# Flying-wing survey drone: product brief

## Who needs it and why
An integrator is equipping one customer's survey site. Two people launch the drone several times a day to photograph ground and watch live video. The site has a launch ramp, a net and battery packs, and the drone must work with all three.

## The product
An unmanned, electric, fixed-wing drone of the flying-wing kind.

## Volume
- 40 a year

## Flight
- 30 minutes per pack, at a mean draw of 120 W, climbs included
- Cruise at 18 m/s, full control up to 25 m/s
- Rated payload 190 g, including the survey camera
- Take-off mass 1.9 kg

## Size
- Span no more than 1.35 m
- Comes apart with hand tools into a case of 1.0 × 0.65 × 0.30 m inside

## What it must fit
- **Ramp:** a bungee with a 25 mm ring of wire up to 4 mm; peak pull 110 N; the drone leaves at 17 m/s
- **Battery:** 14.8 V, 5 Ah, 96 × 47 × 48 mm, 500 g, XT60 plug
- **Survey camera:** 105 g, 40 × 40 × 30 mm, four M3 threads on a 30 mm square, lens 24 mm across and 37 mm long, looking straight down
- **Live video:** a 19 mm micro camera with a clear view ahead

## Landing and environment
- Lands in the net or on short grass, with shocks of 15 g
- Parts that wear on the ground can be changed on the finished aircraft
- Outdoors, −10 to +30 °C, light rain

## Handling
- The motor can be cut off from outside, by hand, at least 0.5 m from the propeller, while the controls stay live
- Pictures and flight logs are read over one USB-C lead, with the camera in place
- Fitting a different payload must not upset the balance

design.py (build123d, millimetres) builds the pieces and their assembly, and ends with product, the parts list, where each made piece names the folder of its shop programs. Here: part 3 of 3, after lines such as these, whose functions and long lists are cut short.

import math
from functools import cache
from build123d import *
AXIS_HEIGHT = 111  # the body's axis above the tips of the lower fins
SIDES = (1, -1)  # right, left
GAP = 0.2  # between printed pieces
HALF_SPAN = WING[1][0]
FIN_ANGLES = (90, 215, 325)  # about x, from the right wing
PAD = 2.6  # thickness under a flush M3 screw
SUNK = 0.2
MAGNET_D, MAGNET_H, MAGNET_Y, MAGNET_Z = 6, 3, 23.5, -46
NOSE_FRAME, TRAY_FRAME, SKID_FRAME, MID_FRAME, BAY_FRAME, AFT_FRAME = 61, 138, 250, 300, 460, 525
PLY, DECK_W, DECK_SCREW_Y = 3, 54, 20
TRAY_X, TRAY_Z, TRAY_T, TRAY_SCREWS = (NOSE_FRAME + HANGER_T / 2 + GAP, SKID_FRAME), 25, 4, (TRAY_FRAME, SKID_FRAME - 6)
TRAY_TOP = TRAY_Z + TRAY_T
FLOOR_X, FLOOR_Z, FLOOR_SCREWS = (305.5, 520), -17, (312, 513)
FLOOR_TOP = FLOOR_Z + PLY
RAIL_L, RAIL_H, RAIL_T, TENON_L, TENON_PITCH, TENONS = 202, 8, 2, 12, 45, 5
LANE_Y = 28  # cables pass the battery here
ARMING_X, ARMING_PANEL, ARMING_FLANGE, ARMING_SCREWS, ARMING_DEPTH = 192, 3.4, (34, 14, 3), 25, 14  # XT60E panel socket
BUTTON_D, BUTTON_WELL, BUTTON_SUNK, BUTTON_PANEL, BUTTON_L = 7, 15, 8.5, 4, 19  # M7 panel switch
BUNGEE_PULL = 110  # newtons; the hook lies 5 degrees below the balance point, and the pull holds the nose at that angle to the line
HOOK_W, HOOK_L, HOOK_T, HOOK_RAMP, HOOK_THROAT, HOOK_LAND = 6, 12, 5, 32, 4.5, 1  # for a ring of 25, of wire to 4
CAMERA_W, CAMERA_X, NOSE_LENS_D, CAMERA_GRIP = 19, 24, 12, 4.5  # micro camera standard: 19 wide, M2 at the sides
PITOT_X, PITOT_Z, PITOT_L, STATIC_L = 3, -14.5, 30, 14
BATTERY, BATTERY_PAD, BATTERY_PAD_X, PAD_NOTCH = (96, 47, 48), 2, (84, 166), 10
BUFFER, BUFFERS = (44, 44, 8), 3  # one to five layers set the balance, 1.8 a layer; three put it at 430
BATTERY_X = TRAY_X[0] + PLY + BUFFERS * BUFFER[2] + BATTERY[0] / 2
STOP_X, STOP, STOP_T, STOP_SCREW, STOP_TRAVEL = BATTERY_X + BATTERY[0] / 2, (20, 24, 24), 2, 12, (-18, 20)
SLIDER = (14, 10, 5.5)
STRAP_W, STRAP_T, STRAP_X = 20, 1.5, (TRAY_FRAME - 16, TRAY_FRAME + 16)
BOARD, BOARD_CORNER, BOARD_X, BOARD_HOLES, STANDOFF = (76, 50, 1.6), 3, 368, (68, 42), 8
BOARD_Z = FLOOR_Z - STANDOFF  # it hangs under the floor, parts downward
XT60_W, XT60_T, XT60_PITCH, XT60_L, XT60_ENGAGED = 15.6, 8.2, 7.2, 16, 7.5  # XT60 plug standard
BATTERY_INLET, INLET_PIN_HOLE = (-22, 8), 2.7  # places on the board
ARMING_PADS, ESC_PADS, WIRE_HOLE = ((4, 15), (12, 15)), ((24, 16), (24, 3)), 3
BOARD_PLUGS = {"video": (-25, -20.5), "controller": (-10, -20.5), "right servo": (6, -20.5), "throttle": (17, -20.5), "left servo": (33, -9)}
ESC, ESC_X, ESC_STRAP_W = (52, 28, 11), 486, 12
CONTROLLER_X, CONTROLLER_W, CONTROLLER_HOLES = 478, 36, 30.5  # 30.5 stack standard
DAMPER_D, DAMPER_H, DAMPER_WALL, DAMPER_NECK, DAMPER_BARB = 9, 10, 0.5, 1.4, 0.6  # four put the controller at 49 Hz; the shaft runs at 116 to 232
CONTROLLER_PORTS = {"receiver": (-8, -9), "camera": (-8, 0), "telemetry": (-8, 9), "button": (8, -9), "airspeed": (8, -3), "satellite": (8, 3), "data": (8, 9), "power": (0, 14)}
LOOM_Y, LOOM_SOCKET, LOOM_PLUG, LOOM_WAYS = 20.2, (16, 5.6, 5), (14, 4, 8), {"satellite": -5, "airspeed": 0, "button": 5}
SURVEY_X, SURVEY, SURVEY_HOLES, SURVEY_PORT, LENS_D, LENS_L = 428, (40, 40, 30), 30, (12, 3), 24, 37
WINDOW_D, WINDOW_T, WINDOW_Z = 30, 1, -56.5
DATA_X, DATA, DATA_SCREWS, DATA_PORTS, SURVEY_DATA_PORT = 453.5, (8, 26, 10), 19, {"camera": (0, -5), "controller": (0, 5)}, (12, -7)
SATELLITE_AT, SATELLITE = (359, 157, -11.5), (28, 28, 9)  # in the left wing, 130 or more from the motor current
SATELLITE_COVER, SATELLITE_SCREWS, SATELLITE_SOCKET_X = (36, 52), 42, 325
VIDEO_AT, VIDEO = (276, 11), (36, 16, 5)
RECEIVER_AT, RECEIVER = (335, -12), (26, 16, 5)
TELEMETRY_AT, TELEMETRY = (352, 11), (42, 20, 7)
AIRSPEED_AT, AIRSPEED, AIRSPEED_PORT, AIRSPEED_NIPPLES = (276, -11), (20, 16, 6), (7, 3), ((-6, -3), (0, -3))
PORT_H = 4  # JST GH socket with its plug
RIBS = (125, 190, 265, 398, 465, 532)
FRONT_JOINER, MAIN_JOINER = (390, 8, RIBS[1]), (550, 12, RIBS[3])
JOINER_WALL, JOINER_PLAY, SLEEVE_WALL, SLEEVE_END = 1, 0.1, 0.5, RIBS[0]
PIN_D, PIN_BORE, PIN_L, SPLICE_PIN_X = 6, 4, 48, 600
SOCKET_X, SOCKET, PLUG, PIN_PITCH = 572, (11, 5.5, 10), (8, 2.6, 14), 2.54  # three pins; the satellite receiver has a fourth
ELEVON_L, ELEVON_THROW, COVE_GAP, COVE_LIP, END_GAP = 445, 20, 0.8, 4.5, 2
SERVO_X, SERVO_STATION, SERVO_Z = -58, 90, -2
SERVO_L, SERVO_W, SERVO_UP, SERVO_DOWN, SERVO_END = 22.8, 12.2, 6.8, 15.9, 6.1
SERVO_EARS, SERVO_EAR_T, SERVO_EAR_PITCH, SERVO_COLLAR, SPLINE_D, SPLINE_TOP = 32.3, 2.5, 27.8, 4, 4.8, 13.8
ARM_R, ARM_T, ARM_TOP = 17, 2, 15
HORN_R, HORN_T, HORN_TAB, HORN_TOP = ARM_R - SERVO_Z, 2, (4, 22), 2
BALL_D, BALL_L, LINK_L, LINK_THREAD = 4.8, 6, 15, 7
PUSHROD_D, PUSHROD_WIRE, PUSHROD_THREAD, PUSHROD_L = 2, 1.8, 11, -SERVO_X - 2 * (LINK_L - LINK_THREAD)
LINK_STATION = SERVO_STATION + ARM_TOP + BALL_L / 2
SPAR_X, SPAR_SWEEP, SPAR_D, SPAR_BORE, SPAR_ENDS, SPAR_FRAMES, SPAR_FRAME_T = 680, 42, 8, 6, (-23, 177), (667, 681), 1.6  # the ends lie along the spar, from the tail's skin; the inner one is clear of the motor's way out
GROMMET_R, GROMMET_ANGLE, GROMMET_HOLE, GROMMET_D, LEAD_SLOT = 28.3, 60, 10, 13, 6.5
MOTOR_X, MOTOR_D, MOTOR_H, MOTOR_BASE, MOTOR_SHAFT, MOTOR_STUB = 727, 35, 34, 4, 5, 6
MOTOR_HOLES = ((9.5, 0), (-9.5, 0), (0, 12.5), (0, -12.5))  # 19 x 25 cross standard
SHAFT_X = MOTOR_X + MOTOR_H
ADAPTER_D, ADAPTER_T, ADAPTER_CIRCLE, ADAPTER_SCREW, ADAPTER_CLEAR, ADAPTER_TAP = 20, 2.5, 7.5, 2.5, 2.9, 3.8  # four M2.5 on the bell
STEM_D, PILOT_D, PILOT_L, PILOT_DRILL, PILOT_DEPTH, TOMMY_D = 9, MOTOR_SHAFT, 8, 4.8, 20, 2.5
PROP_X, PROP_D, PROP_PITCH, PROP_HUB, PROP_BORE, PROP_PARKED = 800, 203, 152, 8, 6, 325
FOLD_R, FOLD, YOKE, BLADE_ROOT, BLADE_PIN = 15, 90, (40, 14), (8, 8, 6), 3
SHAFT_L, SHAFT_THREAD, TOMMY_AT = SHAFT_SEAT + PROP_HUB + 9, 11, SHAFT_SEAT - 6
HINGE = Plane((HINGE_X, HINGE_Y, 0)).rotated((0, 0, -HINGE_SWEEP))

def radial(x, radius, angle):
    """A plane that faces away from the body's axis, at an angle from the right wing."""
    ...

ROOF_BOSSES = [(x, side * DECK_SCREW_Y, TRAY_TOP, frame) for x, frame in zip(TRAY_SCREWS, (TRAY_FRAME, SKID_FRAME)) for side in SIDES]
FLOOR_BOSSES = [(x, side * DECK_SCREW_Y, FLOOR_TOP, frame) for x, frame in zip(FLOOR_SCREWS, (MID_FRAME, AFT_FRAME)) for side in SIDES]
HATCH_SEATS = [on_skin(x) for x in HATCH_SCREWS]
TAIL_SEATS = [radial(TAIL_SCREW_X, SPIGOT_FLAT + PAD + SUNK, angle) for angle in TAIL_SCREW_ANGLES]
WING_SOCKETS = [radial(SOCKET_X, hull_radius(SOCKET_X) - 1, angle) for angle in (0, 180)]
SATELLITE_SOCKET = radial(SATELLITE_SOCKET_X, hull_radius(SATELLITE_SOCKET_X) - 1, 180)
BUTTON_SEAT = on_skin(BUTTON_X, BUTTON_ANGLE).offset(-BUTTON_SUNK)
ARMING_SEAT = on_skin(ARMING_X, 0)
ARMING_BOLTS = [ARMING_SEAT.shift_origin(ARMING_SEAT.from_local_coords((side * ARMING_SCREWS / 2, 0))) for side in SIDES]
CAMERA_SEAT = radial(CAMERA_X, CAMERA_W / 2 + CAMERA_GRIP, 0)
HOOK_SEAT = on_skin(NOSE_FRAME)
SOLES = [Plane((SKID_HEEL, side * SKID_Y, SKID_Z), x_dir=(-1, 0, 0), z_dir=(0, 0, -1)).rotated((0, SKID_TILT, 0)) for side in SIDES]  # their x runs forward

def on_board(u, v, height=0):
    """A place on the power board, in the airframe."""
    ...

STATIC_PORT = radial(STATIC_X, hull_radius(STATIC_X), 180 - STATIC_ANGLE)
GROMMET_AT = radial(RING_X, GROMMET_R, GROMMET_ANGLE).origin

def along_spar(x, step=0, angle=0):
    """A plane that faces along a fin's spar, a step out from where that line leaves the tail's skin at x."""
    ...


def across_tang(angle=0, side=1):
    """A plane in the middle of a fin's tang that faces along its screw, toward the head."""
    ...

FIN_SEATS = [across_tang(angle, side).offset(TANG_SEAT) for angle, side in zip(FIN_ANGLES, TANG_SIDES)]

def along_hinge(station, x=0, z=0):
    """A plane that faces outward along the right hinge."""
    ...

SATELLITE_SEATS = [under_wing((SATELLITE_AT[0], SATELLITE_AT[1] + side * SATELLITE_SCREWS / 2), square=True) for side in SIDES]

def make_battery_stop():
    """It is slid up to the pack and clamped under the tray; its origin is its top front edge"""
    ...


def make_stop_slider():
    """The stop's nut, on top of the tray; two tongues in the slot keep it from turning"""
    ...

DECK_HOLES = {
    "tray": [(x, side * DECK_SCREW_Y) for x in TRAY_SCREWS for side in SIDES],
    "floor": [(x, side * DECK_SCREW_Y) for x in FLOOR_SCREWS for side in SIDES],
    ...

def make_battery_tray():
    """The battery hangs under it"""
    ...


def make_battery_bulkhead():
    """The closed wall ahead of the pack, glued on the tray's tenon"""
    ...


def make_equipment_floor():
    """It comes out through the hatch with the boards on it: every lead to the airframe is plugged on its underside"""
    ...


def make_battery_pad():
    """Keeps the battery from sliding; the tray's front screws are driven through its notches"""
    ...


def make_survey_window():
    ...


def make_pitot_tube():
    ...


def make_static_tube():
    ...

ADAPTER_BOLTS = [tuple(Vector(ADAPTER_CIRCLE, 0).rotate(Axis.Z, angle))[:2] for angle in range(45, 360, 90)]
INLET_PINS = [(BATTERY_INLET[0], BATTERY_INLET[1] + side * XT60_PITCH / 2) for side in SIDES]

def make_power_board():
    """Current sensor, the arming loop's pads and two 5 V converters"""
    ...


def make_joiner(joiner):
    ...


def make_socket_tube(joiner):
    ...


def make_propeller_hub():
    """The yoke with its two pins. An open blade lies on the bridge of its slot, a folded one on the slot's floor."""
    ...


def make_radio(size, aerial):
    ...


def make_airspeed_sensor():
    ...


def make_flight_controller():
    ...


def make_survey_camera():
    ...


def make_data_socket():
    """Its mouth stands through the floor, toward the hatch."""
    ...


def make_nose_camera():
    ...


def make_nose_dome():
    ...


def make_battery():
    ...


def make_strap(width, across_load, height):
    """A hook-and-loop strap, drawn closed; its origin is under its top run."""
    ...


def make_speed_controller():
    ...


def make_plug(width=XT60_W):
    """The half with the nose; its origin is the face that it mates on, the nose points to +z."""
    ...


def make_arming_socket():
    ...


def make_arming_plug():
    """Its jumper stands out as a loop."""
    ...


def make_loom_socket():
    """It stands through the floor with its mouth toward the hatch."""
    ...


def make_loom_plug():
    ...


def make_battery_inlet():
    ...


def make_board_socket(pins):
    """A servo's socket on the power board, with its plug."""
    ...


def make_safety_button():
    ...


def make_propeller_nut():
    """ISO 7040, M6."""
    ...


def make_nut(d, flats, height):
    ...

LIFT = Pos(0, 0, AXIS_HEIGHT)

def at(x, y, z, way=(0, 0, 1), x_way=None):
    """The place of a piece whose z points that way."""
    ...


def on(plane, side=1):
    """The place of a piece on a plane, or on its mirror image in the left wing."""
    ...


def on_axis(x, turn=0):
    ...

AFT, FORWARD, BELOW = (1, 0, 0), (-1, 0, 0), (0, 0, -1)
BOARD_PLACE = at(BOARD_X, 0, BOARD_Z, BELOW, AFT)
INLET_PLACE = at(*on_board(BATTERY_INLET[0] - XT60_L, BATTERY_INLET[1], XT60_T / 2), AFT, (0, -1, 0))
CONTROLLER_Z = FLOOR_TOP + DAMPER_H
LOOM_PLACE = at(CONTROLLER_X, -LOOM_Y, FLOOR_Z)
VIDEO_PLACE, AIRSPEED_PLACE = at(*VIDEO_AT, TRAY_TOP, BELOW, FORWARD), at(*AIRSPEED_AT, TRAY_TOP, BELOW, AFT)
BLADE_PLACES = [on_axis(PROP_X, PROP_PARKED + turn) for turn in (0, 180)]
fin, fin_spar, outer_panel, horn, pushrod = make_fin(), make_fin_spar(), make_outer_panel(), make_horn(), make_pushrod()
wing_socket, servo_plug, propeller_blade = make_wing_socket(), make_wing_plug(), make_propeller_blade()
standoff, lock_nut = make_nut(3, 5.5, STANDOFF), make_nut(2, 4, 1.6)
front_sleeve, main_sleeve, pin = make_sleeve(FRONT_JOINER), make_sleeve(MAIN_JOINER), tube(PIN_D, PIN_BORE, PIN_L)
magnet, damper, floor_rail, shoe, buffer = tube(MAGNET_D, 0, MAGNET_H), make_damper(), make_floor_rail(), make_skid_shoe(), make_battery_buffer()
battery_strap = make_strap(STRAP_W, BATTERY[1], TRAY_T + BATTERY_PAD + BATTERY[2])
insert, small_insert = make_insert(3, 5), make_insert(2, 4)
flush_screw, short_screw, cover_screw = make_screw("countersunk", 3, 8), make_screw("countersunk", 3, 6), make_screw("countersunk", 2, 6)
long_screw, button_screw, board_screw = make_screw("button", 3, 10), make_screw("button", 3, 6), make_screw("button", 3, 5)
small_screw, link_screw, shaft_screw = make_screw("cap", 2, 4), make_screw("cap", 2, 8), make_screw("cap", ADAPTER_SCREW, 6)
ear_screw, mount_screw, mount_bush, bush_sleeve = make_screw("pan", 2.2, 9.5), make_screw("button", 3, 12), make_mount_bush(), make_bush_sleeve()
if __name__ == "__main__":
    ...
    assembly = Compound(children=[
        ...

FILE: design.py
        *[on_axis(SHAFT_X + ADAPTER_T) * Pos(*bolt) * shaft_screw for bolt in ADAPTER_BOLTS],  # Shaft screw, thread lock
        on_axis(PROP_X, PROP_PARKED) * make_propeller_hub(),  # Propeller hub-1
        *[place * propeller_blade for place in BLADE_PLACES],  # Propeller blade
        on_axis(PROP_X + PROP_HUB / 2) * make_propeller_nut(),  # Propeller lock nut-1
        *[on(seat.offset(-PAD - SUNK - GAP / 2)) * insert for seat in TAIL_SEATS],  # Tail insert
        *[on(seat.offset(-SUNK)) * flush_screw for seat in TAIL_SEATS],  # Tail screw, thread lock
        on(STATIC_PORT.offset(-STATIC_L)) * make_static_tube(),  # Static tube-1
        at(PITOT_X, 0, PITOT_Z, AFT) * make_pitot_tube(),  # Pitot tube-1
        on_axis(0) * make_nose_dome(),  # Nose dome-1
        on(BUTTON_SEAT) * make_safety_button(),  # Safety button-1
        on(BUTTON_SEAT) * make_nut(BUTTON_D, 10, 1.8),  # Button nut-1
        *[at(x, y, z, BELOW) * insert for x, y, z, _ in ROOF_BOSSES + FLOOR_BOSSES],  # Frame insert
        on(ARMING_SEAT) * make_arming_socket(),  # Arming socket-1
        *[on(bolt.offset(-SUNK)) * short_screw for bolt in ARMING_BOLTS],  # Socket screw, thread lock
        on(ARMING_SEAT) * make_arming_plug(),  # Arming plug-1
        at(CAMERA_X, 0, 0) * make_nose_camera(),  # Nose camera-1
        on(CAMERA_SEAT) * link_screw,  # Nose camera screw, nylon patch-1
        VIDEO_PLACE * make_radio(VIDEO, 20),  # Video transmitter-1
        AIRSPEED_PLACE * make_airspeed_sensor(),  # Airspeed sensor-1
        at(0, 0, TRAY_Z) * make_battery_tray(),  # Battery tray-1
        *[at(x, y, TRAY_Z, BELOW) * flush_screw for x, y in DECK_HOLES["tray"]],  # Tray screw, thread lock
        on_axis(TRAY_X[0]) * make_battery_bulkhead(),  # Battery bulkhead-1
        *[on_axis(TRAY_X[0] + PLY + k * BUFFER[2]) * buffer for k in range(BUFFERS)],  # Battery buffer
        at(STOP_X, 0, TRAY_Z) * make_battery_stop(),  # Battery stop-1
        at(STOP_X + STOP_SCREW, 0, TRAY_TOP) * make_stop_slider(),  # Stop slider-1
        at(STOP_X + STOP_SCREW, 0, TRAY_TOP + SLIDER[2]) * insert,  # Stop insert-1
        at(STOP_X + STOP_SCREW, 0, TRAY_Z - PLY, BELOW) * mount_screw,  # Stop screw, nylon patch-1
        at(sum(BATTERY_PAD_X) / 2, 0, TRAY_Z - BATTERY_PAD) * make_battery_pad(),  # Battery pad-1
        at(BATTERY_X, 0, TRAY_Z - BATTERY_PAD) * make_battery(),  # Battery-1
        *[at(x, 0, TRAY_TOP) * battery_strap for x in STRAP_X],  # Battery strap
        INLET_PLACE * make_plug(),  # Battery plug-1
        at(0, 0, FLOOR_Z) * make_equipment_floor(),  # Equipment floor-1
        *[at(sum(FLOOR_X) / 2, y, FLOOR_TOP, (0, -1, 0), AFT) * floor_rail for y in (DECK_W / 2, RAIL_T - DECK_W / 2)],  # Floor rail
        *[at(x, y, FLOOR_Z, BELOW) * flush_screw for x, y in DECK_HOLES["floor"]],  # Floor screw, thread lock
        BOARD_PLACE * make_power_board(),  # Power board-1
        INLET_PLACE * make_battery_inlet(),  # Battery inlet-1
        BOARD_PLACE * Pos(*BOARD_PLUGS["right servo"], BOARD[2]) * make_board_socket(3),  # Right board socket-1
        BOARD_PLACE * Pos(*BOARD_PLUGS["left servo"], BOARD[2]) * make_board_socket(5),  # Left board socket-1
        *[at(x, y, BOARD_Z) * standoff for x, y in DECK_HOLES["board"]],  # Standoff
        *[at(x, y, FLOOR_TOP) * short_screw for x, y in DECK_HOLES["board"]],  # Standoff screw, thread lock
        *[at(x, y, BOARD_Z - BOARD[2], BELOW) * board_screw for x, y in DECK_HOLES["board"]],  # Board screw, thread lock
        at(ESC_X, 0, FLOOR_Z) * make_speed_controller(),  # Speed controller-1
        at(CONTROLLER_X, 0, FLOOR_TOP) * make_strap(ESC_STRAP_W, ESC[1], PLY + ESC[2]),  # Speed controller strap-1
        at(ESC_X + ESC[0] / 2, 0, FLOOR_Z - ESC[2] / 2, FORWARD, (0, 1, 0)) * make_plug(20),  # Motor plug-1
        at(CONTROLLER_X, 0, CONTROLLER_Z) * make_flight_controller(),  # Flight controller-1
        *[at(x, y, FLOOR_TOP + DAMPER_H / 2) * damper for x, y in DECK_HOLES["controller"]],  # Damper
        LOOM_PLACE * make_loom_socket(),  # Loom socket-1
        LOOM_PLACE * make_loom_plug(),  # Loom plug-1
        at(SURVEY_X, 0, FLOOR_TOP) * make_survey_camera(),  # Survey camera-1
        *[at(x, y, FLOOR_Z, BELOW) * short_screw for x, y in DECK_HOLES["camera"]],  # Survey camera screw, thread lock
        at(DATA_X, 0, FLOOR_TOP) * make_data_socket(),  # Data socket-1
        *[at(x, y, FLOOR_Z, BELOW) * cover_screw for x, y in DECK_HOLES["data"]],  # Data socket screw, thread lock
        at(*RECEIVER_AT, FLOOR_TOP) * make_radio(RECEIVER, 32),  # Radio receiver-1
        at(*TELEMETRY_AT, FLOOR_TOP) * make_radio(TELEMETRY, 52),  # Telemetry radio-1
        at(SURVEY_X, 0, WINDOW_Z) * make_survey_window(),  # Survey window-1
        *[at(MID_FRAME, side * MAGNET_Y, MAGNET_Z, way) * magnet for way in ((0, 0, 1), BELOW) for side in SIDES],  # Hatch magnet
        *[on(seat.offset(-PAD - SUNK)) * insert for seat in HATCH_SEATS],  # Hatch insert
        *[on(seat.offset(-SUNK)) * flush_screw for seat in HATCH_SEATS],  # Hatch screw, nylon patch
    ])

    def copies(name, *numbers):
        return [f"{name}-{n}" for n in numbers]

    def every(name, count):
        return copies(name, *range(1, count + 1))

    def lifted(point, side=1):
        return [round(v, 3) for v in (point[0], side * point[1], point[2] + AXIS_HEIGHT)]

    def way(vector, side=1):
        return [round(v, 6) for v in (vector[0], side * vector[1], vector[2])]

    def made(folder, material, finish, **more):
        return {"folder": folder, "material": material, "finish": finish, **more}

    def bought(name, material, finish, grams, **more):
        return {"bought": name, "material": material, "finish": finish, "grams": grams, **more}

    def thread(d, start, end, male=False):
        return {"male": male, "d": d, "pitch": {2: 0.4, 2.5: 0.45, 3: 0.5, 6: 1, 7: 0.75}[d], "from": list(start), "to": list(end)}

    def composite(name, part):
        """A cut length of carbon tube, at 1.55 g a cubic centimetre."""
        return bought(name, "carbon fibre in epoxy", "black plastic", round(part.volume * 1.55e-3, 1))

    def put(pieces, source=None, travel=20, **more):
        return {"put": [pieces] if isinstance(pieces, str) else pieces, **({"from": list(source), "travel": travel} if source else {}), **more}

    DARK, WHITE, ABOVE = "#2a2e31 paint", "white paint", (0, 0, 1)
    MOTOR = "brushless outrunner motor 2814, 1100 KV, 14.8 V 500 W, shaft 5"
    SERVO = "digital wing servo 12 mm, 20 g, 5 V, metal gears, ball bearing, potentiometer, 0.45 N m"
    BALL_LINK = "ball link M2, ball 4.8 with 2 mm bore"
    PROPELLER = "folding pusher propeller 8 x 6, two blades on a yoke, bore 6"
    HINGE_POINT = "pinned nylon hinge point 3 x 40"
    BUSH = "anti-vibration grommet 10 x 6 for a 7 mm hole, silicone 30 Shore A, with flanged sleeve for M3"
    HANDS = (("right", 1, 1), ("left", -1, 2))  # name, side, number of its copies

    pieces = {
        "Forebody": made("forebody", "PA12", DARK),
        "Tail cone": made("tail_cone", "PA12", DARK),
        "Belly hatch": made("belly_hatch", "PA12", DARK),
        "Fin": made("fin", "PA12", WHITE),
        "Right inner wing panel": made("right_inner_panel", "PA12", DARK),
        "Left inner wing panel": made("left_inner_panel", "PA12", DARK),
        "Outer wing panel": made("outer_panel", "PA12", DARK),
        "Right elevon": made("right_elevon", "PA12", DARK),
        "Left elevon": made("left_elevon", "PA12", DARK),
        "Right servo cover": made("right_servo_cover", "PA12", DARK),
        "Left servo cover": made("left_servo_cover", "PA12", DARK),
        "Satellite cover": made("satellite_cover", "PA12", DARK),
        "Skid shoe": made("skid_shoe", "PA12", "#2a2e31 plastic"),
        "Battery stop": made("battery_stop", "PA12", "white plastic"),
        "Stop slider": made("stop_slider", "PA12", "white plastic"),
        "Elevon horn": made("horn", "aluminium 6061-T6", "black anodised", threads=[thread(2, (0, -HORN_R, -HORN_T / 2), (0, -HORN_R, HORN_T / 2))]),

        "Pushrod": made("pushrod", "stainless steel 304", "stainless steel", threads=[thread(2, (0, 0, z), (0, 0, z + PUSHROD_THREAD), True) for z in (0, PUSHROD_L - PUSHROD_THREAD)]),
        "Motor mount": made("motor_mount", "aluminium 6061-T6", "anodised aluminium"),
        "Propeller shaft": made("propeller_shaft", "aluminium 7075-T6", "black anodised", threads=[thread(6, (0, 0, SHAFT_L - SHAFT_THREAD), (0, 0, SHAFT_L), True)]),
        "Battery bulkhead": made("battery_bulkhead", "plywood", "plywood"),
        "Battery buffer": made("battery_buffer", "foam", "black foam"),
        "Battery tray": made("battery_tray", "plywood", "plywood"),
        "Equipment floor": made("equipment_floor", "plywood", "plywood"),
        "Floor rail": made("floor_rail", "plywood", "plywood"),
        "Battery pad": made("battery_pad", "foam", "black foam"),
        "Survey window": made("survey_window", "acrylic", "clear"),
        "Pitot tube": made("pitot_tube", "brass C260", "brass"),
        "Static tube": made("static_tube", "brass C260", "brass"),
        "Power board": made("power_board", "FR4", "green"),
        "Fin spar": composite(f"carbon tube {SPAR_D} x {SPAR_BORE} x {SPAR_ENDS[1] - SPAR_ENDS[0]}", fin_spar),
        "Splice pin": composite("carbon tube 6 x 4 x 48", pin),
        "Hinge fork": bought(HINGE_POINT, "PA6", "black plastic", 0.2),
        "Hinge eye": bought(HINGE_POINT, "PA6", "black plastic", 0.2),
        "Front joiner": composite(f"carbon tube 8 x 6 x {2 * FRONT_JOINER[2]}", make_joiner(FRONT_JOINER)),
        "Main joiner": composite(f"carbon tube 12 x 10 x {2 * MAIN_JOINER[2]}", make_joiner(MAIN_JOINER)),
        "Front socket tube": composite("carbon sleeve tube for an 8 mm joiner", make_socket_tube(FRONT_JOINER)),
        "Main socket tube": composite("carbon sleeve tube for a 12 mm joiner", make_socket_tube(MAIN_JOINER)),
        "Front sleeve": composite("carbon sleeve tube for an 8 mm joiner", front_sleeve),
        "Main sleeve": composite("carbon sleeve tube for a 12 mm joiner", main_sleeve),
        "Motor base": bought(MOTOR, "aluminium 7075", "black anodised", 15, threads=[thread(3, (*hole, 0), (*hole, MOTOR_BASE)) for hole in MOTOR_HOLES]),
        "Motor stator": bought(MOTOR, "copper on silicon steel", "copper", 44),
        "Motor bell": bought(MOTOR, "aluminium and steel", "grey anodised", 44, threads=[thread(ADAPTER_SCREW, (*bolt, MOTOR_H), (*bolt, MOTOR_H - ADAPTER_TAP)) for bolt in ADAPTER_BOLTS]),
        "Mount bush": bought(BUSH, "silicone", "#2f6fd0 rubber", 0.3, flexible=True),
        "Bush sleeve": bought(BUSH, "aluminium 6061-T6", "aluminium", 0.35),
        "Propeller hub": bought(PROPELLER, "aluminium 6061-T6", "black anodised", 9),
        "Propeller blade": bought(PROPELLER, "PA6-GF30", "#2a2e31 plastic", 3),
        "Propeller lock nut": {"bought": "ISO7040 M6", "finish": "black steel"},
        "Servo case": bought(SERVO, "aluminium and pa6", "black plastic", 19),
        "Servo output": bought(SERVO, "steel", "steel", 0.7, threads=[thread(2, (0, 0, SPLINE_TOP), (0, 0, SPLINE_TOP - 4))]),
        "Servo arm": bought("aluminium servo arm 17 mm, 21 teeth, M2", "aluminium 6061-T6", "red anodised", 0.7, threads=[thread(2, (ARM_R, 0, ARM_TOP), (ARM_R, 0, ARM_TOP - ARM_T))]),
        "Ball link": bought(BALL_LINK, "PA6", "black plastic", 0.3, threads=[thread(2, (LINK_L, 0, 0), (LINK_L - LINK_THREAD - 1.5, 0, 0))]),
        "Link ball": bought(BALL_LINK, "stainless steel 303", "stainless steel", 0.4),
        "Battery": bought("lithium polymer battery pack 4S 14.8 V 5 Ah, with 60 A protection board and thermistor", "lithium polymer cells", "#1f4fa8 plastic", 500),
        "Battery strap": bought("hook-and-loop strap 20 x 250", "nylon webbing", "black fabric", 3.5, flexible=True),
        "Speed controller strap": bought("hook-and-loop strap 12 x 130", "nylon webbing", "black fabric", 1.2, flexible=True),
        "Battery plug": bought("XT60 plug, female, 60 A", "PA6", "yellow plastic", 3.5),
        "Battery inlet": bought("XT60PW board inlet, male, 60 A", "PA6", "yellow plastic", 4),
        "Right board socket": bought("board socket with plug, three pins at 2, keyed, 2 A", "PA6", "white plastic", 0.4),
        "Left board socket": bought("board socket with plug, five pins at 2, keyed, 2 A", "PA6", "white plastic", 0.6),
        "Arming socket": bought("XT60E panel socket, female, 60 A", "PA6", "black plastic", 5, threads=[thread(3, (side * ARMING_SCREWS / 2, 0, -ARMING_PANEL), (side * ARMING_SCREWS / 2, 0, -ARMING_PANEL - ARMING_FLANGE[2])) for side in SIDES]),
        "Arming plug": bought("XT60 arming plug with jumper loop, 60 A", "PA6", "red plastic", 6),
        "Motor plug": bought("MR60 plug, three poles, 60 A", "PA6", "yellow plastic", 4),
        "Wing socket": bought("servo socket, three pins at 2.54, keyed, 3 A", "PA6", "green plastic", 0.8),
        "Servo plug": bought("servo plug, three pins at 2.54, keyed, 3 A", "PA6", "black plastic", 0.4),
        "Satellite socket": bought("socket, four pins at 2.54, keyed, 3 A", "PA6", "green plastic", 1),
        "Satellite plug": bought("plug, four pins at 2.54, keyed, 3 A", "PA6", "black plastic", 0.5),
        "Loom socket": bought("panel socket, ten pins at 1.25, keyed, 1 A", "PA6", "white plastic", 0.5),
        "Loom plug": bought("plug, ten pins at 1.25, keyed, 1 A", "PA6", "white plastic", 0.4),
        "Speed controller": bought("brushless speed controller 50 A, 14.8 V, with brake and MR60 socket", "FR4 and aluminium", "#30343a plastic", 36),
        "Flight controller": bought("flight controller 30.5, 5 V 1.5 W, with gyros, accelerometers and barometer", "FR4", "#15305c plastic", 10),
        "Satellite receiver": bought("GNSS receiver with compass, 5 V 0.3 W", "FR4 and ceramic", "#c9b79a plastic", 14),
        "Radio receiver": bought("radio control receiver 2.4 GHz with aerial, 5 V 0.3 W", "FR4", "black plastic", 4),
        "Telemetry radio": bought("telemetry radio 868 MHz with aerial, 5 V 0.6 W", "FR4", "#5a5f66 plastic", 13),
        "Airspeed sensor": bought("differential pressure airspeed sensor, 5 V 0.02 W", "FR4", "#1c6b3c plastic", 3.5),
        "Video transmitter": bought("video transmitter 5.8 GHz with aerial, 5 V 2 W", "FR4", "#5a5f66 plastic", 8),
        "Nose camera": bought("micro camera 19 x 19, 5 V 0.6 W", "PC", "black plastic", 9, threads=[thread(2, (0, side * CAMERA_W / 2, 0), (0, side * (CAMERA_W / 2 - 4.5), 0)) for side in SIDES]),
        "Survey camera": bought("survey camera 40 x 40 with 16 mm lens, 5 V 2.5 W", "aluminium and glass", "black anodised", 105, threads=[thread(3, (x - SURVEY_X, y, 0), (x - SURVEY_X, y, 5)) for x, y in DECK_HOLES["camera"]]),
        "Data socket": bought("USB-C panel socket with two-port hub, 5 V 0.2 W", "FR4 and PA6", "black plastic", 3.5, threads=[thread(2, (0, y, 0), (0, y, 4.5)) for _, y in DECK_HOLES["data"]]),
        "Nose dome": bought("camera dome window 16 x 1", "PC", "clear", 0.3),
        "Safety button": bought("miniature push button switch 7 mm, 0.5 A", "PA6", "red plastic", 2, threads=[thread(BUTTON_D, (0, 0, -BUTTON_PANEL), (0, 0, 3), True)]),
        "Button nut": bought("panel nut M7 x 0.75, 10 across flats", "brass C360", "nickel", 0.7, threads=[thread(BUTTON_D, (0, 0, 0), (0, 0, 1.8))]),
        "Grommet": bought("rubber grommet for a 10 mm hole, 10 x 7, 1.5 mm panel", "rubber", "black rubber", 0.55, flexible=True),
        "Standoff": bought("hexagon standoff M3 x 8, female-female, 5.5 across flats, aluminium", "aluminium 6061-T6", "aluminium", 0.4, threads=[thread(3, (0, 0, 0), (0, 0, STANDOFF))]),
        "Damper": bought("hollow damping ball 9 x 10, 0.25 N/mm, for 3.2 mm holes", "silicone", "#2f6fd0 rubber", 0.25),
        "Hatch magnet": {"bought": "MAGNET 6x3"},
        **{f"{name} insert": {"bought": "INSERT M2x4"} for name in ("Cover", "Satellite", "Shoe")},
        "Pushrod lock nut": {"bought": "ISO4032 M2", "finish": "stainless steel"},
        "Servo screw": {"bought": "TAPPING 2.2x9.5"},
        **{f"{name} insert": {"bought": "INSERT M3x5"} for name in ("Mount", "Tail", "Frame", "Hatch", "Wing", "Fin", "Stop")},
        **{f"{name} screw, nylon patch": {"bought": "ISO10642 M3x8", "finish": "black steel"} for name in ("Hatch", "Wing")},
        "Stop screw, nylon patch": {"bought": "ISO7380 M3x12"},
        "Nose camera screw, nylon patch": {"bought": "ISO4762 M2x8", "finish": "black steel"},
        "Arm screw, thread lock": {"bought": "ISO4762 M2x4"},
        "Link screw, thread lock": {"bought": "ISO4762 M2x8", "finish": "stainless steel"},
        "Shaft screw, thread lock": {"bought": "ISO4762 M2.5x6"},
        "Socket screw, thread lock": {"bought": "ISO10642 M3x6", "finish": "black steel"},
        "Board screw, thread lock": {"bought": "ISO7380 M3x5"},
        "Fin screw, nylon patch": {"bought": "ISO7380 M3x10", "finish": "black steel"},
        "Mount screw, thread lock": {"bought": "ISO7380 M3x12"},
        "Motor screw, thread lock": {"bought": "ISO7380 M3x6"},
        **{f"{name} screw, thread lock": {"bought": "ISO10642 M2x6", "finish": "black steel"} for name in ("Cover", "Shoe", "Data socket")},
        "Satellite screw, thread lock": {"bought": "ISO10642 M2x6", "finish": "stainless steel"},  # beside the compass
        **{f"{name} screw, thread lock": {"bought": "ISO10642 M3x8", "finish": "black steel"} for name in ("Tail", "Tray", "Floor")},
        **{f"{name} screw, thread lock": {"bought": "ISO10642 M3x6"} for name in ("Standoff", "Survey camera")},
    }

    bodies = {"airframe": ["Forebody-1"], "propeller": ["Motor bell-1", "Propeller shaft-1", *every("Shaft screw, thread lock", 4), "Propeller hub-1", "Propeller lock nut-1"]}
    joints = [{"name": "propeller", "type": "hinge", "on": "airframe", "moves": "propeller", "at": lifted((PROP_X, 0, 0)), "axis": AFT}]
    # Full throttle, standing: 13,900 rpm, 0.24 N m, 12 N of thrust. Cruise asks a quarter of that torque
    drives = [{"joint": "propeller", "by": ["Motor stator-1", "Motor bell-1"], "rated": 0.2, "peak": 0.3, "speed": 84000}]
    loops, stops = [], []
    for n, place in enumerate(BLADE_PLACES, 1):  # the spin throws a blade open; once the motor is braked, the air folds it aft
        pin_place = Plane(place * Pos(FOLD_R, 0))
        bodies[f"blade {n}"] = [f"Propeller blade-{n}"]
        joints.append({"name": f"blade {n}", "type": "hinge", "on": "propeller", "moves": f"blade {n}", "at": [round(v, 3) for v in pin_place.origin], "axis": way(tuple(-pin_place.y_dir)), "range": [0, FOLD], "holds_by": "load"})
        stops += [{"joint": f"blade {n}", "at": angle, "between": [f"Propeller blade-{n}", "Propeller hub-1"]} for angle in (0, FOLD)]
    joins = [
        # All inserts are knurled and melted in, and are drawn at the size of their holes
        *[[name, "Forebody-1", "press"] for name in every("Frame insert", 8) + every("Hatch insert", 2) + every("Wing insert", 2) + every("Shoe insert", 4)],
        *[[name, "Tail cone-1", "press"] for name in every("Mount insert", 3) + every("Tail insert", 3)],
        *[[name, "Left inner wing panel-1", "press"] for name in every("Satellite insert", 2)],
        *[[f"Fin insert-{n}", f"Fin-{n}", "press"] for n in (1, 2, 3)], ["Stop insert-1", "Stop slider-1", "press"],
        *[[name, "Forebody-1", "glue"] for name in ["Front socket tube-1", "Main socket tube-1", "Nose dome-1", "Pitot tube-1", "Satellite socket-1", *every("Wing socket", 2), *every("Hatch magnet", 2)]],
        *[[name, "Belly hatch-1", "glue"] for name in ["Survey window-1", *copies("Hatch magnet", 3, 4)]],
        *[[f"Hatch magnet-{n}", f"Hatch magnet-{n + 2}", "magnet"] for n in (1, 2)],
        ["Static tube-1", "Tail cone-1", "glue"], ["Battery bulkhead-1", "Battery tray-1", "glue"],
        *[[f"Fin spar-{n}", f"Fin-{n}", "glue"] for n in (1, 2, 3)],
        *[[name, "Equipment floor-1", "glue"] for name in ["Loom socket-1", *every("Floor rail", 2)]],
        *[[name, held, "snap"] for name in every("Damper", 4) for held in ("Equipment floor-1", "Flight controller-1")],
        *[[name, "Motor mount-1", "snap"] for name in every("Mount bush", 3)],
        # These stick on double-sided tape, which is not drawn, and peel off
        *[[name, "Forebody-1", "glue"] for name in ("Video transmitter-1", "Airspeed sensor-1")],
        ["Satellite receiver-1", "Satellite cover-1", "glue"], ["Battery pad-1", "Battery tray-1", "glue"],
        *[[name, under, "glue"] for name, under in zip(every("Battery buffer", BUFFERS), ["Battery bulkhead-1", *every("Battery buffer", BUFFERS)])],
        *[[name, "Equipment floor-1", "glue"] for name in ("Radio receiver-1", "Telemetry radio-1")],
        # The straps close with hook and loop
        *[[strap, held, "tie"] for strap in every("Battery strap", 2) for held in ("Battery-1", "Battery tray-1")],
        *[["Speed controller strap-1", held, "tie"] for held in ("Speed controller-1", "Equipment floor-1")],
        *[[name, "Power board-1", "solder"] for name in ("Battery inlet-1", "Right board socket-1", "Left board socket-1")],
        # All plugs hold by their sprung contacts and pull out by hand
        ["Battery plug-1", "Battery inlet-1", "press"], ["Arming plug-1", "Arming socket-1", "press"],
        ["Motor plug-1", "Speed controller-1", "press"], ["Loom plug-1", "Loom socket-1", "press"], ["Satellite plug-1", "Satellite socket-1", "press"],
    ]
    wing_steps = [{"group": "satellite", "steps": [put("Satellite cover-1"), put("Satellite receiver-1", ABOVE)]}]
    at_satellite = lambda name: [put(f"{name}-{n}", way(tuple(seat.z_dir), -1)) for n, seat in enumerate(SATELLITE_SEATS, 1)]
    satellite = [*at_satellite("Satellite insert"), put("@satellite", BELOW, 30), *at_satellite("Satellite screw, thread lock")]
    fit_wings = [put("Satellite plug-1", (0, -1, 0))]
    for hand, side, n in HANDS:
        inner, outer, elevon, cover = f"{hand.title()} inner wing panel-1", f"Outer wing panel-{n}", f"{hand.title()} elevon-1", f"{hand.title()} servo cover-1"
        fore, aft, corners = 2 * n - 1, 2 * n, range(4 * n - 3, 4 * n + 1)
        forks, eyes = copies("Hinge fork", *corners), copies("Hinge eye", *corners)
        span, along, chord = (0, side, 0), way(tuple(HINGE.y_dir), side), way(tuple(HINGE.x_dir), side)
        ahead = [-v for v in chord]
        pivot = lambda x, z: lifted(tuple(along_hinge(LINK_STATION, x, z).origin), side)
        axis = [side * v for v in along]  # a positive angle lowers the trailing edge
        bodies[f"{hand} elevon"] = [elevon, *eyes, f"Elevon horn-{n}", f"Link ball-{aft}", f"Link screw, thread lock-{aft}"]
        bodies[f"{hand} servo arm"] = [f"Servo output-{n}", f"Servo arm-{n}", f"Arm screw, thread lock-{n}", f"Link ball-{fore}", f"Link screw, thread lock-{fore}"]
        bodies[f"{hand} pushrod"] = [f"Pushrod-{n}", *copies("Ball link", fore, aft), *copies("Pushrod lock nut", fore, aft)]
        joints += [
            {"name": f"{hand} elevon", "type": "hinge", "on": "airframe", "moves": f"{hand} elevon", "at": pivot(0, 0), "axis": axis, "range": [-ELEVON_THROW, ELEVON_THROW]},
            {"name": f"{hand} servo arm", "type": "hinge", "on": "airframe", "moves": f"{hand} servo arm", "at": pivot(SERVO_X, SERVO_Z), "axis": axis},
            {"name": f"{hand} pushrod", "type": "hinge", "on": f"{hand} servo arm", "moves": f"{hand} pushrod", "at": pivot(SERVO_X, -HORN_R), "axis": axis},
        ]
        loops.append({"between": [f"{hand} pushrod", f"{hand} elevon"], "at": pivot(0, -HORN_R), "axis": axis})
        # The servo's torque times 19 / 17; full throw at 25 m/s asks 0.12 N m
        drives.append({"joint": f"{hand} elevon", "by": [f"Servo case-{n}", f"Servo output-{n}"], "rated": 0.17, "peak": 0.5, "speed": 450})
        joins += [
            *[[name, inner, "press"] for name in copies("Cover insert", *corners)],
            *[[name, inner, "glue"] for name in (outer, f"Front sleeve-{n}", f"Main sleeve-{n}", f"Splice pin-{n}", *forks[:2])],
            *[[name, outer, "glue"] for name in (f"Splice pin-{n}", *forks[2:])],
            *[[name, elevon, "glue"] for name in (f"Elevon horn-{n}", *eyes)], [f"Servo plug-{n}", f"Wing socket-{n}", "press"],
        ]
        wing_steps += [
            {"group": f"{hand} servo", "steps": [put([f"Servo case-{n}", f"Servo output-{n}"]), put(f"Servo arm-{n}", along), put(f"Arm screw, thread lock-{n}", along)]},
            {"group": f"{hand} cover", "steps": [put(cover), put(f"@{hand} servo", ABOVE, 30), put(copies("Servo screw", fore, aft), along)]},
            {"group": f"{hand} pushrod", "steps": [
                put(f"Pushrod-{n}"),
                put(f"Pushrod lock nut-{fore}", ahead), put([f"Ball link-{fore}", f"Link ball-{fore}"], ahead),
                put(f"Pushrod lock nut-{aft}", chord), put([f"Ball link-{aft}", f"Link ball-{aft}"], chord)]},
            {"group": f"{hand} elevon", "steps": [put(elevon), put(f"Elevon horn-{n}", BELOW), *[put([fork, eye], ahead, 40) for fork, eye in zip(forks, eyes)]]},
            {"group": f"{hand} wing", "steps": [
                put(inner), put(copies("Cover insert", *corners), BELOW), *(satellite if side < 0 else []),
                put(f"Splice pin-{n}", span, PIN_L), put(outer, span, PIN_L),
                # The sleeves are glued at the root only, and cure with the wing on its joiners, which sets their pitch
                put([f"Front sleeve-{n}", f"Main sleeve-{n}"], (0, -side, 0), SLEEVE_END),
                # The hinges cure with a shim at each end of the elevon
                put(f"@{hand} elevon", chord, 90),
                put(f"@{hand} cover", BELOW, 30), put(copies("Cover screw, thread lock", *corners), BELOW),
                put(f"@{hand} pushrod", BELOW), put(copies("Link screw, thread lock", fore, aft), along)]},
        ]
        # The plug hangs on the wing's lead and goes in with the wing part way on
        fit_wings += [put(f"Servo plug-{n}", span), put(f"@{hand} wing", span, 400), put(f"Wing screw, nylon patch-{n}", BELOW)]

    spar_ways = [along_spar(SPAR_X, 0, angle).z_dir for angle in FIN_ANGLES]
    stop_copies = ("Battery stop-1", "Stop slider-1", "Stop insert-1", "Stop screw, nylon patch-1")
    order = [
        put("Forebody-1"),
        put(every("Frame insert", 8), BELOW, 90),
        *[put(f"Hatch insert-{n}", seat.z_dir) for n, seat in enumerate(HATCH_SEATS, 1)],
        put(every("Wing insert", 2), BELOW, 30),
        put(every("Shoe insert", 4), SOLES[0].z_dir), put(every("Skid shoe", 2), SOLES[0].z_dir), put(every("Shoe screw, thread lock", 4), SOLES[0].z_dir),
        put(every("Hatch magnet", 2), BELOW, 30),
        put(["Front socket tube-1", "Main socket tube-1"], (0, 1, 0), 130),
        *[put(f"Wing socket-{n}", (0, side, 0)) for _, side, n in HANDS],
        put("Satellite socket-1", (0, -1, 0)),
        put(["Nose dome-1", "Pitot tube-1"], FORWARD, 40),
        put("Safety button-1", path=[list(BUTTON_SEAT.z_dir * -34), [0, 0, -90]]),
        put("Button nut-1", BUTTON_SEAT.z_dir),
        put("Nose camera-1", path=[[140, 0, 0], [0, 0, -90]]),
        put("Nose camera screw, nylon patch-1", CAMERA_SEAT.z_dir, 30),
        {"group": "slider", "steps": [put("Stop slider-1"), put("Stop insert-1", ABOVE)]},
        {"group": "tray", "steps": [
            put("Battery tray-1"), put("Battery bulkhead-1", FORWARD), put("Battery pad-1", BELOW), *[put(name, BELOW, 50) for name in every("Battery buffer", BUFFERS)],
            put("@slider", ABOVE), put("Battery stop-1", BELOW), put("Stop screw, nylon patch-1", BELOW, 40)]},
        put("@tray", path=[[43, 0, 0], [0, 0, -100]]),
        put(every("Tray screw, thread lock", 4), BELOW, 90),
        put(["Video transmitter-1", "Airspeed sensor-1"], BELOW, 100),
        # Motor, mount and shaft go in and come out as one, on three screws, and pass between the fins' spars
        {"group": "mount", "steps": [put("Motor mount-1"), put(every("Mount bush", 3), FORWARD), put(every("Bush sleeve", 3), FORWARD)]},
        {"group": "motor", "steps": [
            put(["Motor base-1", "Motor stator-1", "Motor bell-1"]), put("@mount", FORWARD), put(every("Motor screw, thread lock", 4), FORWARD, 30),
            put("Propeller shaft-1", AFT), put(every("Shaft screw, thread lock", 4), AFT, 60)]},
        *[{"group": f"fin {n}", "steps": [put(f"Fin-{n}"), put(f"Fin insert-{n}", across_tang(FIN_ANGLES[n - 1]).z_dir), put(f"Fin spar-{n}", -out, 200)]} for n, out in enumerate(spar_ways, 1)],
        {"group": "tail", "steps": [
            put("Tail cone-1"), put(every("Mount insert", 3), FORWARD, 130),
            *[put(f"Tail insert-{n}", seat.z_dir) for n, seat in enumerate(TAIL_SEATS, 1)],
            put("@motor", FORWARD, 240), put(every("Mount screw, thread lock", 3), FORWARD, 130),
            put("Grommet-1", path=[[-12, 0, 0], list(GROMMET_AT.project_to_plane(Plane.YZ) * -1), [-130, 0, 0]]),  # it is already on the motor's leads
            put("Static tube-1", STATIC_PORT.z_dir)]},
        put("@tail", AFT, 30),  # the static hose is laid first; its loop reaches the tube while the tail stands 50 off its seat
        *[put(f"Tail screw, thread lock-{n}", seat.z_dir) for n, seat in enumerate(TAIL_SEATS, 1)],
        # The floor is wired on the bench; none of its leads passes over the socket tube
        {"group": "power board", "steps": [put("Power board-1"), put("Battery inlet-1", BELOW), put(["Right board socket-1", "Left board socket-1"], BELOW)]},
        {"group": "floor", "steps": [
            put("Equipment floor-1"), put(every("Floor rail", 2), ABOVE), put("Loom socket-1", ABOVE),
            put(every("Damper", 4), ABOVE), put("Flight controller-1", ABOVE),
            put("Survey camera-1", ABOVE, 50), put(every("Survey camera screw, thread lock", 4), BELOW, 45),
            put("Data socket-1", ABOVE, 40), put(every("Data socket screw, thread lock", 2), BELOW),
            put(every("Standoff", 4), BELOW), put(every("Standoff screw, thread lock", 4), ABOVE), put("@power board", BELOW), put(every("Board screw, thread lock", 4), BELOW),
            put(["Radio receiver-1", "Telemetry radio-1"], ABOVE),
            put("Speed controller-1", BELOW), put("Speed controller strap-1", in_place="threaded")]},
        put("@floor", BELOW, 110),
        put(every("Floor screw, thread lock", 4), BELOW, 60),
        # The arming socket hangs on the board's leads, which pass under the cross bar: it goes in and comes out with the floor
        put("Arming socket-1", path=[list(ARMING_SEAT.z_dir * -12), [0, -24, -14], [0, 0, -80]]),
        put(every("Socket screw, thread lock", 2), ARMING_SEAT.z_dir),
        # The airframe's leads are plugged by hand through the hatch
        put("Loom plug-1", BELOW, 50),
        put("Motor plug-1", path=[[8, 0, 0], [0, 0, -11], [-12, 0, 0], [0, 0, -40]]),
        *wing_steps,
        put(["Front joiner-1", "Main joiner-1"], (0, 1, 0), 470),
        *fit_wings,
        put("Battery-1", path=[[15, 0, 0], [0, 0, -90]], aside={name: [16, 0, 0] for name in stop_copies}),
        put(every("Battery strap", 2), in_place="threaded"),  # they lie open on the tray from the start and are closed now
        put("Battery plug-1", path=[[-9, 0, 0], [0, 0, -50]]),
        {"group": "hatch", "steps": [put("Belly hatch-1"), put(["Survey window-1", *copies("Hatch magnet", 3, 4)], ABOVE)]},
        put("@hatch", BELOW, 40),
        *[put(f"Hatch screw, nylon patch-{n}", seat.z_dir) for n, seat in enumerate(HATCH_SEATS, 1)],
        # A worn fin is changed on the finished aircraft, by its one screw
        *[step for n, (out, seat) in enumerate(zip(spar_ways, FIN_SEATS), 1) for step in (put(f"@fin {n}", out, 50), put(f"Fin screw, nylon patch-{n}", seat.z_dir, 40))],
        put(["Propeller hub-1", *every("Propeller blade", 2)], AFT, 30),
        put("Propeller lock nut-1", AFT),
        put("Arming plug-1", ARMING_SEAT.z_dir),
    ]

    def lead(d, finish, *corners):
        """A cable along straight runs, bent at each corner with a radius of 3.3 diameters."""
        points = [Vector(corner) for corner in corners]
        runs = [(b - a).normalized() for a, b in zip(points, points[1:])]
        through = [(points[0], runs[0])]
        for corner, before, after in zip(points[1:], runs, runs[1:]):
            cut = 3.3 * d * math.tan(math.radians(before.get_angle(after)) / 2)
            through += [(corner - before * cut, before), (corner + after * cut, after)]
        through.append((points[-1], runs[-1]))
        return {"d": d, "finish": finish, "through": [["airframe", lifted(tuple(point)), way(tuple(run))] for point, run in through]}

    def ribbon(d, finishes, *corners, row=(0, 1, 0)):
        """Cores that lie side by side along one way; row is how they leave an upright plug."""
        points = [Vector(corner) for corner in corners]
        runs = [(b - a).normalized() for a, b in zip(points, points[1:])]
        beside = Vector(row) if abs(runs[0].Z) > 0.9 else runs[0].cross(Vector(ABOVE)).normalized()
        shifts = [beside]
        for before, after in zip(runs, runs[1:] + runs[-1:]):
            shifts.append(beside - before * beside.dot(after) / (1 + before.dot(after)))  # the mitre
            beside = shifts[-1] - after * shifts[-1].dot(after)
        return [lead(d, finish, *[point + shift * d * (k - (len(finishes) - 1) / 2) for point, shift in zip(points, shifts)]) for k, finish in enumerate(finishes)]

    def from_board(plug, height, drop):
        return [on_board(*BOARD_PLUGS[plug], height), on_board(*BOARD_PLUGS[plug], drop)]

    def from_controller(port, z):
        x, y = CONTROLLER_X + CONTROLLER_PORTS[port][0], CONTROLLER_PORTS[port][1]
        return [(x, y, CONTROLLER_Z + BOARD[2] + PORT_H), (x, y, z)]

    def down_to(place, size, port, z):
        x, y = place[0] + port[0], place[1] + port[1]
        return [(x, y, z), (x, y, FLOOR_TOP + size[2] + PORT_H)]

    def up_to(place, port, height, z):
        """From below to a socket or nipple of a module that hangs under the shelf."""
        end = (LIFT.inverse() * place * Pos(*port, height)).position
        return [Vector(end.X, end.Y, z), end]

    def to_radio(name, side, place, size):
        """Along the floor beside the survey camera, under the socket tube."""
        lane = side * (SURVEY[1] + DECK_W - 2 * RAIL_T) / 4
        return [*from_controller(name, 7), (463, side * 9, 7), (455, side * 18, 6), (453, lane, -10), (384, lane, -10), (379, lane, 2), *down_to(place, size, (size[0] / 2 - 4, 0), 2)]

    def at_loom(name, z):
        """From the loom's socket upward, or from its plug downward."""
        end = FLOOR_Z + (LOOM_SOCKET[2] if z > FLOOR_Z else -LOOM_PLUG[2] / 2)
        return [(CONTROLLER_X + LOOM_WAYS[name], -LOOM_Y, height) for height in (end, z)]

    def to_wing_socket(side):
        return [(490, side * 24, -44), (520, side * 30, -27), (SOCKET_X - 14, side * 27, -22), (SOCKET_X, side * 25, -16), (SOCKET_X, side * 25, 0), (SOCKET_X, side * (WING_SOCKETS[0].origin.Y - SOCKET[2]), 0)]

    def in_wing(side):
        slack = [(SOCKET_X, 116, 0), (SOCKET_X + 40, 104, 0), (SOCKET_X + 40, 80, 0), (SOCKET_X, 68, 0)]  # it is plugged in before the wing slides home
        outlet = [HINGE.from_local_coords((SERVO_X - SERVO_END - step, SERVO_STATION - SERVO_DOWN + 4, SERVO_Z)) for step in (0, 7)]
        return [(x, side * y, z) for x, y, z in [*outlet, (SOCKET_X, RIBS[1] + 10, 0), *slack, (SOCKET_X, WING_SOCKETS[0].origin.Y + PLUG[2] / 2, 0)]]

    def phase(k):
        """From the motor plug past the fin frames and through the grommet, where the three lie in a triangle, to the motor's base."""
        ring = radial(0, 0, GROMMET_ANGLE)
        beside = lambda x, radius, aside: Vector(x, 0, 0) + ring.z_dir * radius + ring.y_dir * aside
        start, out = Vector(ESC_X + ESC[0] / 2 + XT60_L - XT60_ENGAGED, -5.5 * k, ESC_Z), -0.9 if k else 1.8
        return [start, start + Vector(12, 0, 0), beside(640, 16 + out, -1.55 * k), beside(686, 16 + out, -1.55 * k), beside(701, GROMMET_R + out, -1.55 * k),
                beside(MOTOR_X + 2, GROMMET_R + out, -1.55 * k), beside(MOTOR_X + 2, 16.2, -3.1 * k)]

    def down_lane(z):
        """Past the battery and its bulkhead to the nose camera."""
        return [(243, LANE_Y, z), (54, LANE_Y - 1, z), (40, 3, z), (CAMERA_X + 6, 3, z)]

    RED, BLACK, YELLOW, GREY, HOSE = "red rubber", "black rubber", "yellow rubber", "grey plastic", "white rubber"
    PAIR, SERVO_LEAD, SERIAL = (RED, BLACK), (BLACK, RED, YELLOW), (RED, YELLOW, GREY, BLACK)
    ESC_Z, ESC_FRONT, WIRE_DROP = FLOOR_Z - ESC[2] / 2, ESC_X - ESC[0] / 2, 13
    plug_end, video_port, video_h = BATTERY_INLET[0] - 2 * XT60_L + XT60_ENGAGED, VIDEO[0] / 2 - 4, VIDEO[2] + PORT_H
    to_nose = [*from_board("video", PORT_H, 12), Vector(325, 29, -38), Vector(312, 29, -22), Vector(285, 28, -22)]

    # Battery rail, 14.8 V, 28 A at full throttle and 34 A at most: battery with its protection board, 12 AWG pair, XT60 plug (60 A), shunts on the power board.
    # Motor rail, 14.8 V, 34 A at most: 12 AWG pair out to the arming plug and back, 12 AWG pair, speed controller (50 A, with the brake), MR60 plug, three phases, motor.
    #   The arming plug is the stop: its loop stands out on the right side, 600 ahead of the propeller, and is pulled with the aircraft on the ground.
    #   It cuts the motor and leaves servos and avionics alive. The motor has no encoder; it starts once the bungee's ring has dropped.
    # Servo rail, 5 V, 3 A, from the board's converter U3: one three-core lead to each wing socket and on to its servo (1.3 A at stall), which reads its own potentiometer.
    #   On the board the right lead has a three-way plug and the left one a five-way plug with two ways unused, so they can't be swapped, which would reverse pitch.
    # Avionics rail, 5 V, 3 A, from the board's converter U2: a nine-core lead to the flight controller (supply, volts, amps, throttle and two servo pulses),
    #   and from one four-way plug a pair each to the video transmitter and the nose camera, which a signal pair joins; 1.5 A in all.
    #   The throttle pulse leaves the board for the speed controller on a two-way plug, which is the only one of its size.
    # The flight controller feeds and reads the radio receiver, telemetry radio and survey camera on the floor, each on its own lead,
    #   and the satellite receiver, airspeed sensor and safety button through the loom's plug under the floor.
    # Data rail, 5 V, 0.8 A, from the user's computer: with the hatch off, one USB-C lead in the data socket reads the survey camera's pictures
    #   and the flight controller's logs, each through its own four-core lead from the socket's hub.
    cables = [
        *[lead(3.5, colour, (STOP_X, -v, -14), (STOP_X + 24, -v, -14), (236, -v, -38), (262, -v, -14), on_board(plug_end - 36, v, XT60_T / 2), on_board(plug_end, v, XT60_T / 2)) for colour, (_, v) in zip(PAIR, INLET_PINS)],
        *[lead(3.5, RED, on_board(*pad), on_board(*pad, 19), (BOARD_X + pad[0] - 14, 8 + aside, -46), (285, 8 + aside, -44), (245, 39 + aside, -8), (225, 44 + aside, 0),
               ARMING_SEAT.from_local_coords((XT60_W / 2, 0, 4 + aside - ARMING_DEPTH))) for pad, aside in zip(ARMING_PADS, (-2, 2))],
        lead(3.5, RED, on_board(*ESC_PADS[0]), on_board(*ESC_PADS[0], WIRE_DROP), (432, -18, -39.6), (449, -11, ESC_Z), (ESC_FRONT, -11, ESC_Z)),
        lead(3.5, BLACK, on_board(*ESC_PADS[1]), on_board(*ESC_PADS[1], WIRE_DROP), (416, 16, -39.6), (432, 18, -39.6), (449, 11, ESC_Z), (ESC_FRONT, 11, ESC_Z)),
        *[lead(3, colour, *phase(k)) for k, colour in ((-1, RED), (0, YELLOW), (1, BLACK))],
        *ribbon(1, (YELLOW, BLACK), *from_board("throttle", PORT_H, 9), (466, 24, -35.6), (466, 24, ESC_Z), (466, ESC[1] / 2, ESC_Z)),
        *ribbon(1.2, SERVO_LEAD, *from_board("right servo", 6, 17.4), (392, 24, -44), *to_wing_socket(1)),
        *ribbon(1.2, SERVO_LEAD, *from_board("left servo", 6, 17.4), (401, -24, -44), *to_wing_socket(-1)),
        *[core for side in SIDES for core in ribbon(1.2, SERVO_LEAD, *in_wing(side))],
        *ribbon(0.85, (RED, RED, BLACK, *[GREY] * 5, BLACK), *from_controller("power", 8), (CONTROLLER_X, 20.5, 8), (CONTROLLER_X, 20.5, -22), (CONTROLLER_X, 30, -22), (CONTROLLER_X, 30, -33),
                (358, 30, -33), (358, 30, -44), *from_board("controller", PORT_H, 17.4)[::-1], row=AFT),
        *ribbon(1.1, PAIR, *[point - Vector(1.2 * (k < 2), 0, 0) for k, point in enumerate(to_nose)], *up_to(VIDEO_PLACE, (video_port, -2.2), video_h, 5)),
        *ribbon(1.1, PAIR, *[point + Vector(1.2 * (k < 2), 0, -3 * (k > 0)) for k, point in enumerate(to_nose)], *down_lane(-1.2)),
        *ribbon(1, (YELLOW, BLACK), *up_to(VIDEO_PLACE, (video_port, 2), video_h, 10)[::-1], *down_lane(1.2)),
        *ribbon(0.9, SERIAL, *from_controller("camera", 27), *down_to((SURVEY_X, 0), SURVEY, SURVEY_PORT, 27)),
        *ribbon(0.9, SERIAL, *from_controller("data", 20), *down_to((DATA_X, 0), DATA, DATA_PORTS["controller"], 20)),
        *ribbon(0.9, SERIAL, *down_to((SURVEY_X, 0), SURVEY, SURVEY_DATA_PORT, 27)[::-1], *down_to((DATA_X, 0), DATA, DATA_PORTS["camera"], 27)),
        *ribbon(0.9, SERIAL, *to_radio("receiver", -1, RECEIVER_AT, RECEIVER)),
        *ribbon(0.9, SERIAL, *to_radio("telemetry", 1, TELEMETRY_AT, TELEMETRY)),
        *[core for name, cores, z in (("satellite", SERIAL, 15), ("airspeed", SERIAL, 11), ("button", PAIR, 7)) for core in ribbon(0.9, cores, *from_controller(name, z), *at_loom(name, z)[::-1], row=AFT)],
        *ribbon(0.9, SERIAL, *at_loom("satellite", -27), (455, -30, -27), (345, -30, -27), (SATELLITE_SOCKET_X, -38, -20), (SATELLITE_SOCKET_X, -38, 0), SATELLITE_SOCKET.offset(-SOCKET[2]).origin),
        *ribbon(0.9, SERIAL, (SATELLITE_AT[0], SATELLITE[1] / 2 - SATELLITE_AT[1], -9), (SATELLITE_AT[0], -136, -9), (356, -127, 0), (354, -115, 0), (296, -108, 0), (296, -92, 0), (SATELLITE_SOCKET_X, -84, 0),
                SATELLITE_SOCKET.offset(PLUG[2] / 2).origin),
        *ribbon(0.9, SERIAL, *at_loom("airspeed", -30.5), (458, -30, -30.5), (292, -29, -30.5), (283, -24, -20), *up_to(AIRSPEED_PLACE, AIRSPEED_PORT, AIRSPEED[2] + PORT_H, 8)),
        *ribbon(0.9, PAIR, *at_loom("button", -34), (461, -29, -34), (262, -27, -34), (238, -20, -7), (238, 10, -3), *[BUTTON_SEAT.offset(-BUTTON_L - step).origin for step in (8, 0)]),
        # Silicone hoses for total and static pressure; each is pushed 5 onto its tube and its nipple
        lead(3.6, HOSE, (PITOT_X + PITOT_L, 0, PITOT_Z), (42, 0, PITOT_Z), (54, 1 - LANE_Y, 0), (255, -LANE_Y, 0), *up_to(AIRSPEED_PLACE, AIRSPEED_NIPPLES[0], AIRSPEED[2] + 5, 0)),
        lead(3.6, HOSE, STATIC_PORT.offset(-STATIC_L).origin, STATIC_PORT.offset(-STATIC_L - 13).origin, (596, 24, 18), (562, 24, 24), (545, -LANE_Y, 20), (318, -30, 20), (296, -33, 2), (AIRSPEED_AT[0], -33, 2),
             *up_to(AIRSPEED_PLACE, AIRSPEED_NIPPLES[1], AIRSPEED[2] + 5, 2)),
    ]

    def elevons(right, left, turns):
        return {"move": {"right elevon": right, "left elevon": left, "propeller": 360 * turns}, "seconds": 1.2, "steady": True}

    product = {
        "name": "Fixed-wing flying wing drone",
        "yearly": 40,
        "pieces": pieces,
        "bodies": bodies,
        "joins": joins,
        "joints": joints,
        "loops": loops,
        "stops": stops,
        "drives": drives,
        # The rated payload takes in the survey camera's own mass
        "tools": [{"on": "Survey camera-1", "at": lifted((SURVEY_X, 0, FLOOR_TOP)), "payload_kg": 0.19}],
        "balances": True,
        "tolerances": {
            "Propeller shaft": {"general": "ISO 2768-mK", "datums": [[ADAPTER_D / 2 - 0.5, 0, 0], [PILOT_D / 2, 0, PILOT_L / 2]],
                                "features": [{"at": [PILOT_D / 2, 0, PILOT_L / 2], "size": "H7", "ra": 0.8}]}},
        "cables": cables,
        "order": order,
        "show": [elevons(-ELEVON_THROW, -ELEVON_THROW, 1), elevons(ELEVON_THROW, ELEVON_THROW, 4), elevons(-ELEVON_THROW, ELEVON_THROW, 8), elevons(ELEVON_THROW, -ELEVON_THROW, 12), elevons(0, 0, 14),
                 {"move": {"blade 1": FOLD, "blade 2": FOLD}, "seconds": 0.8}],
        "spec": {"grams": 1900, "size": [None, 2 * HALF_SPAN, None], "volts": 14.8, "watts": 120, "run_hours": 0.5, "rpm": 14000, "use": "outdoor",
                 "loads": [{"on": "Forebody-1", "newtons": BUNGEE_PULL, "way": [-1, 0, -0.1], "at": lifted(tuple(HOOK_SEAT.from_local_coords((-HOOK_THROAT / 2, 0, HOOK_LAND + HOOK_THROAT / 2))))}]},
    }
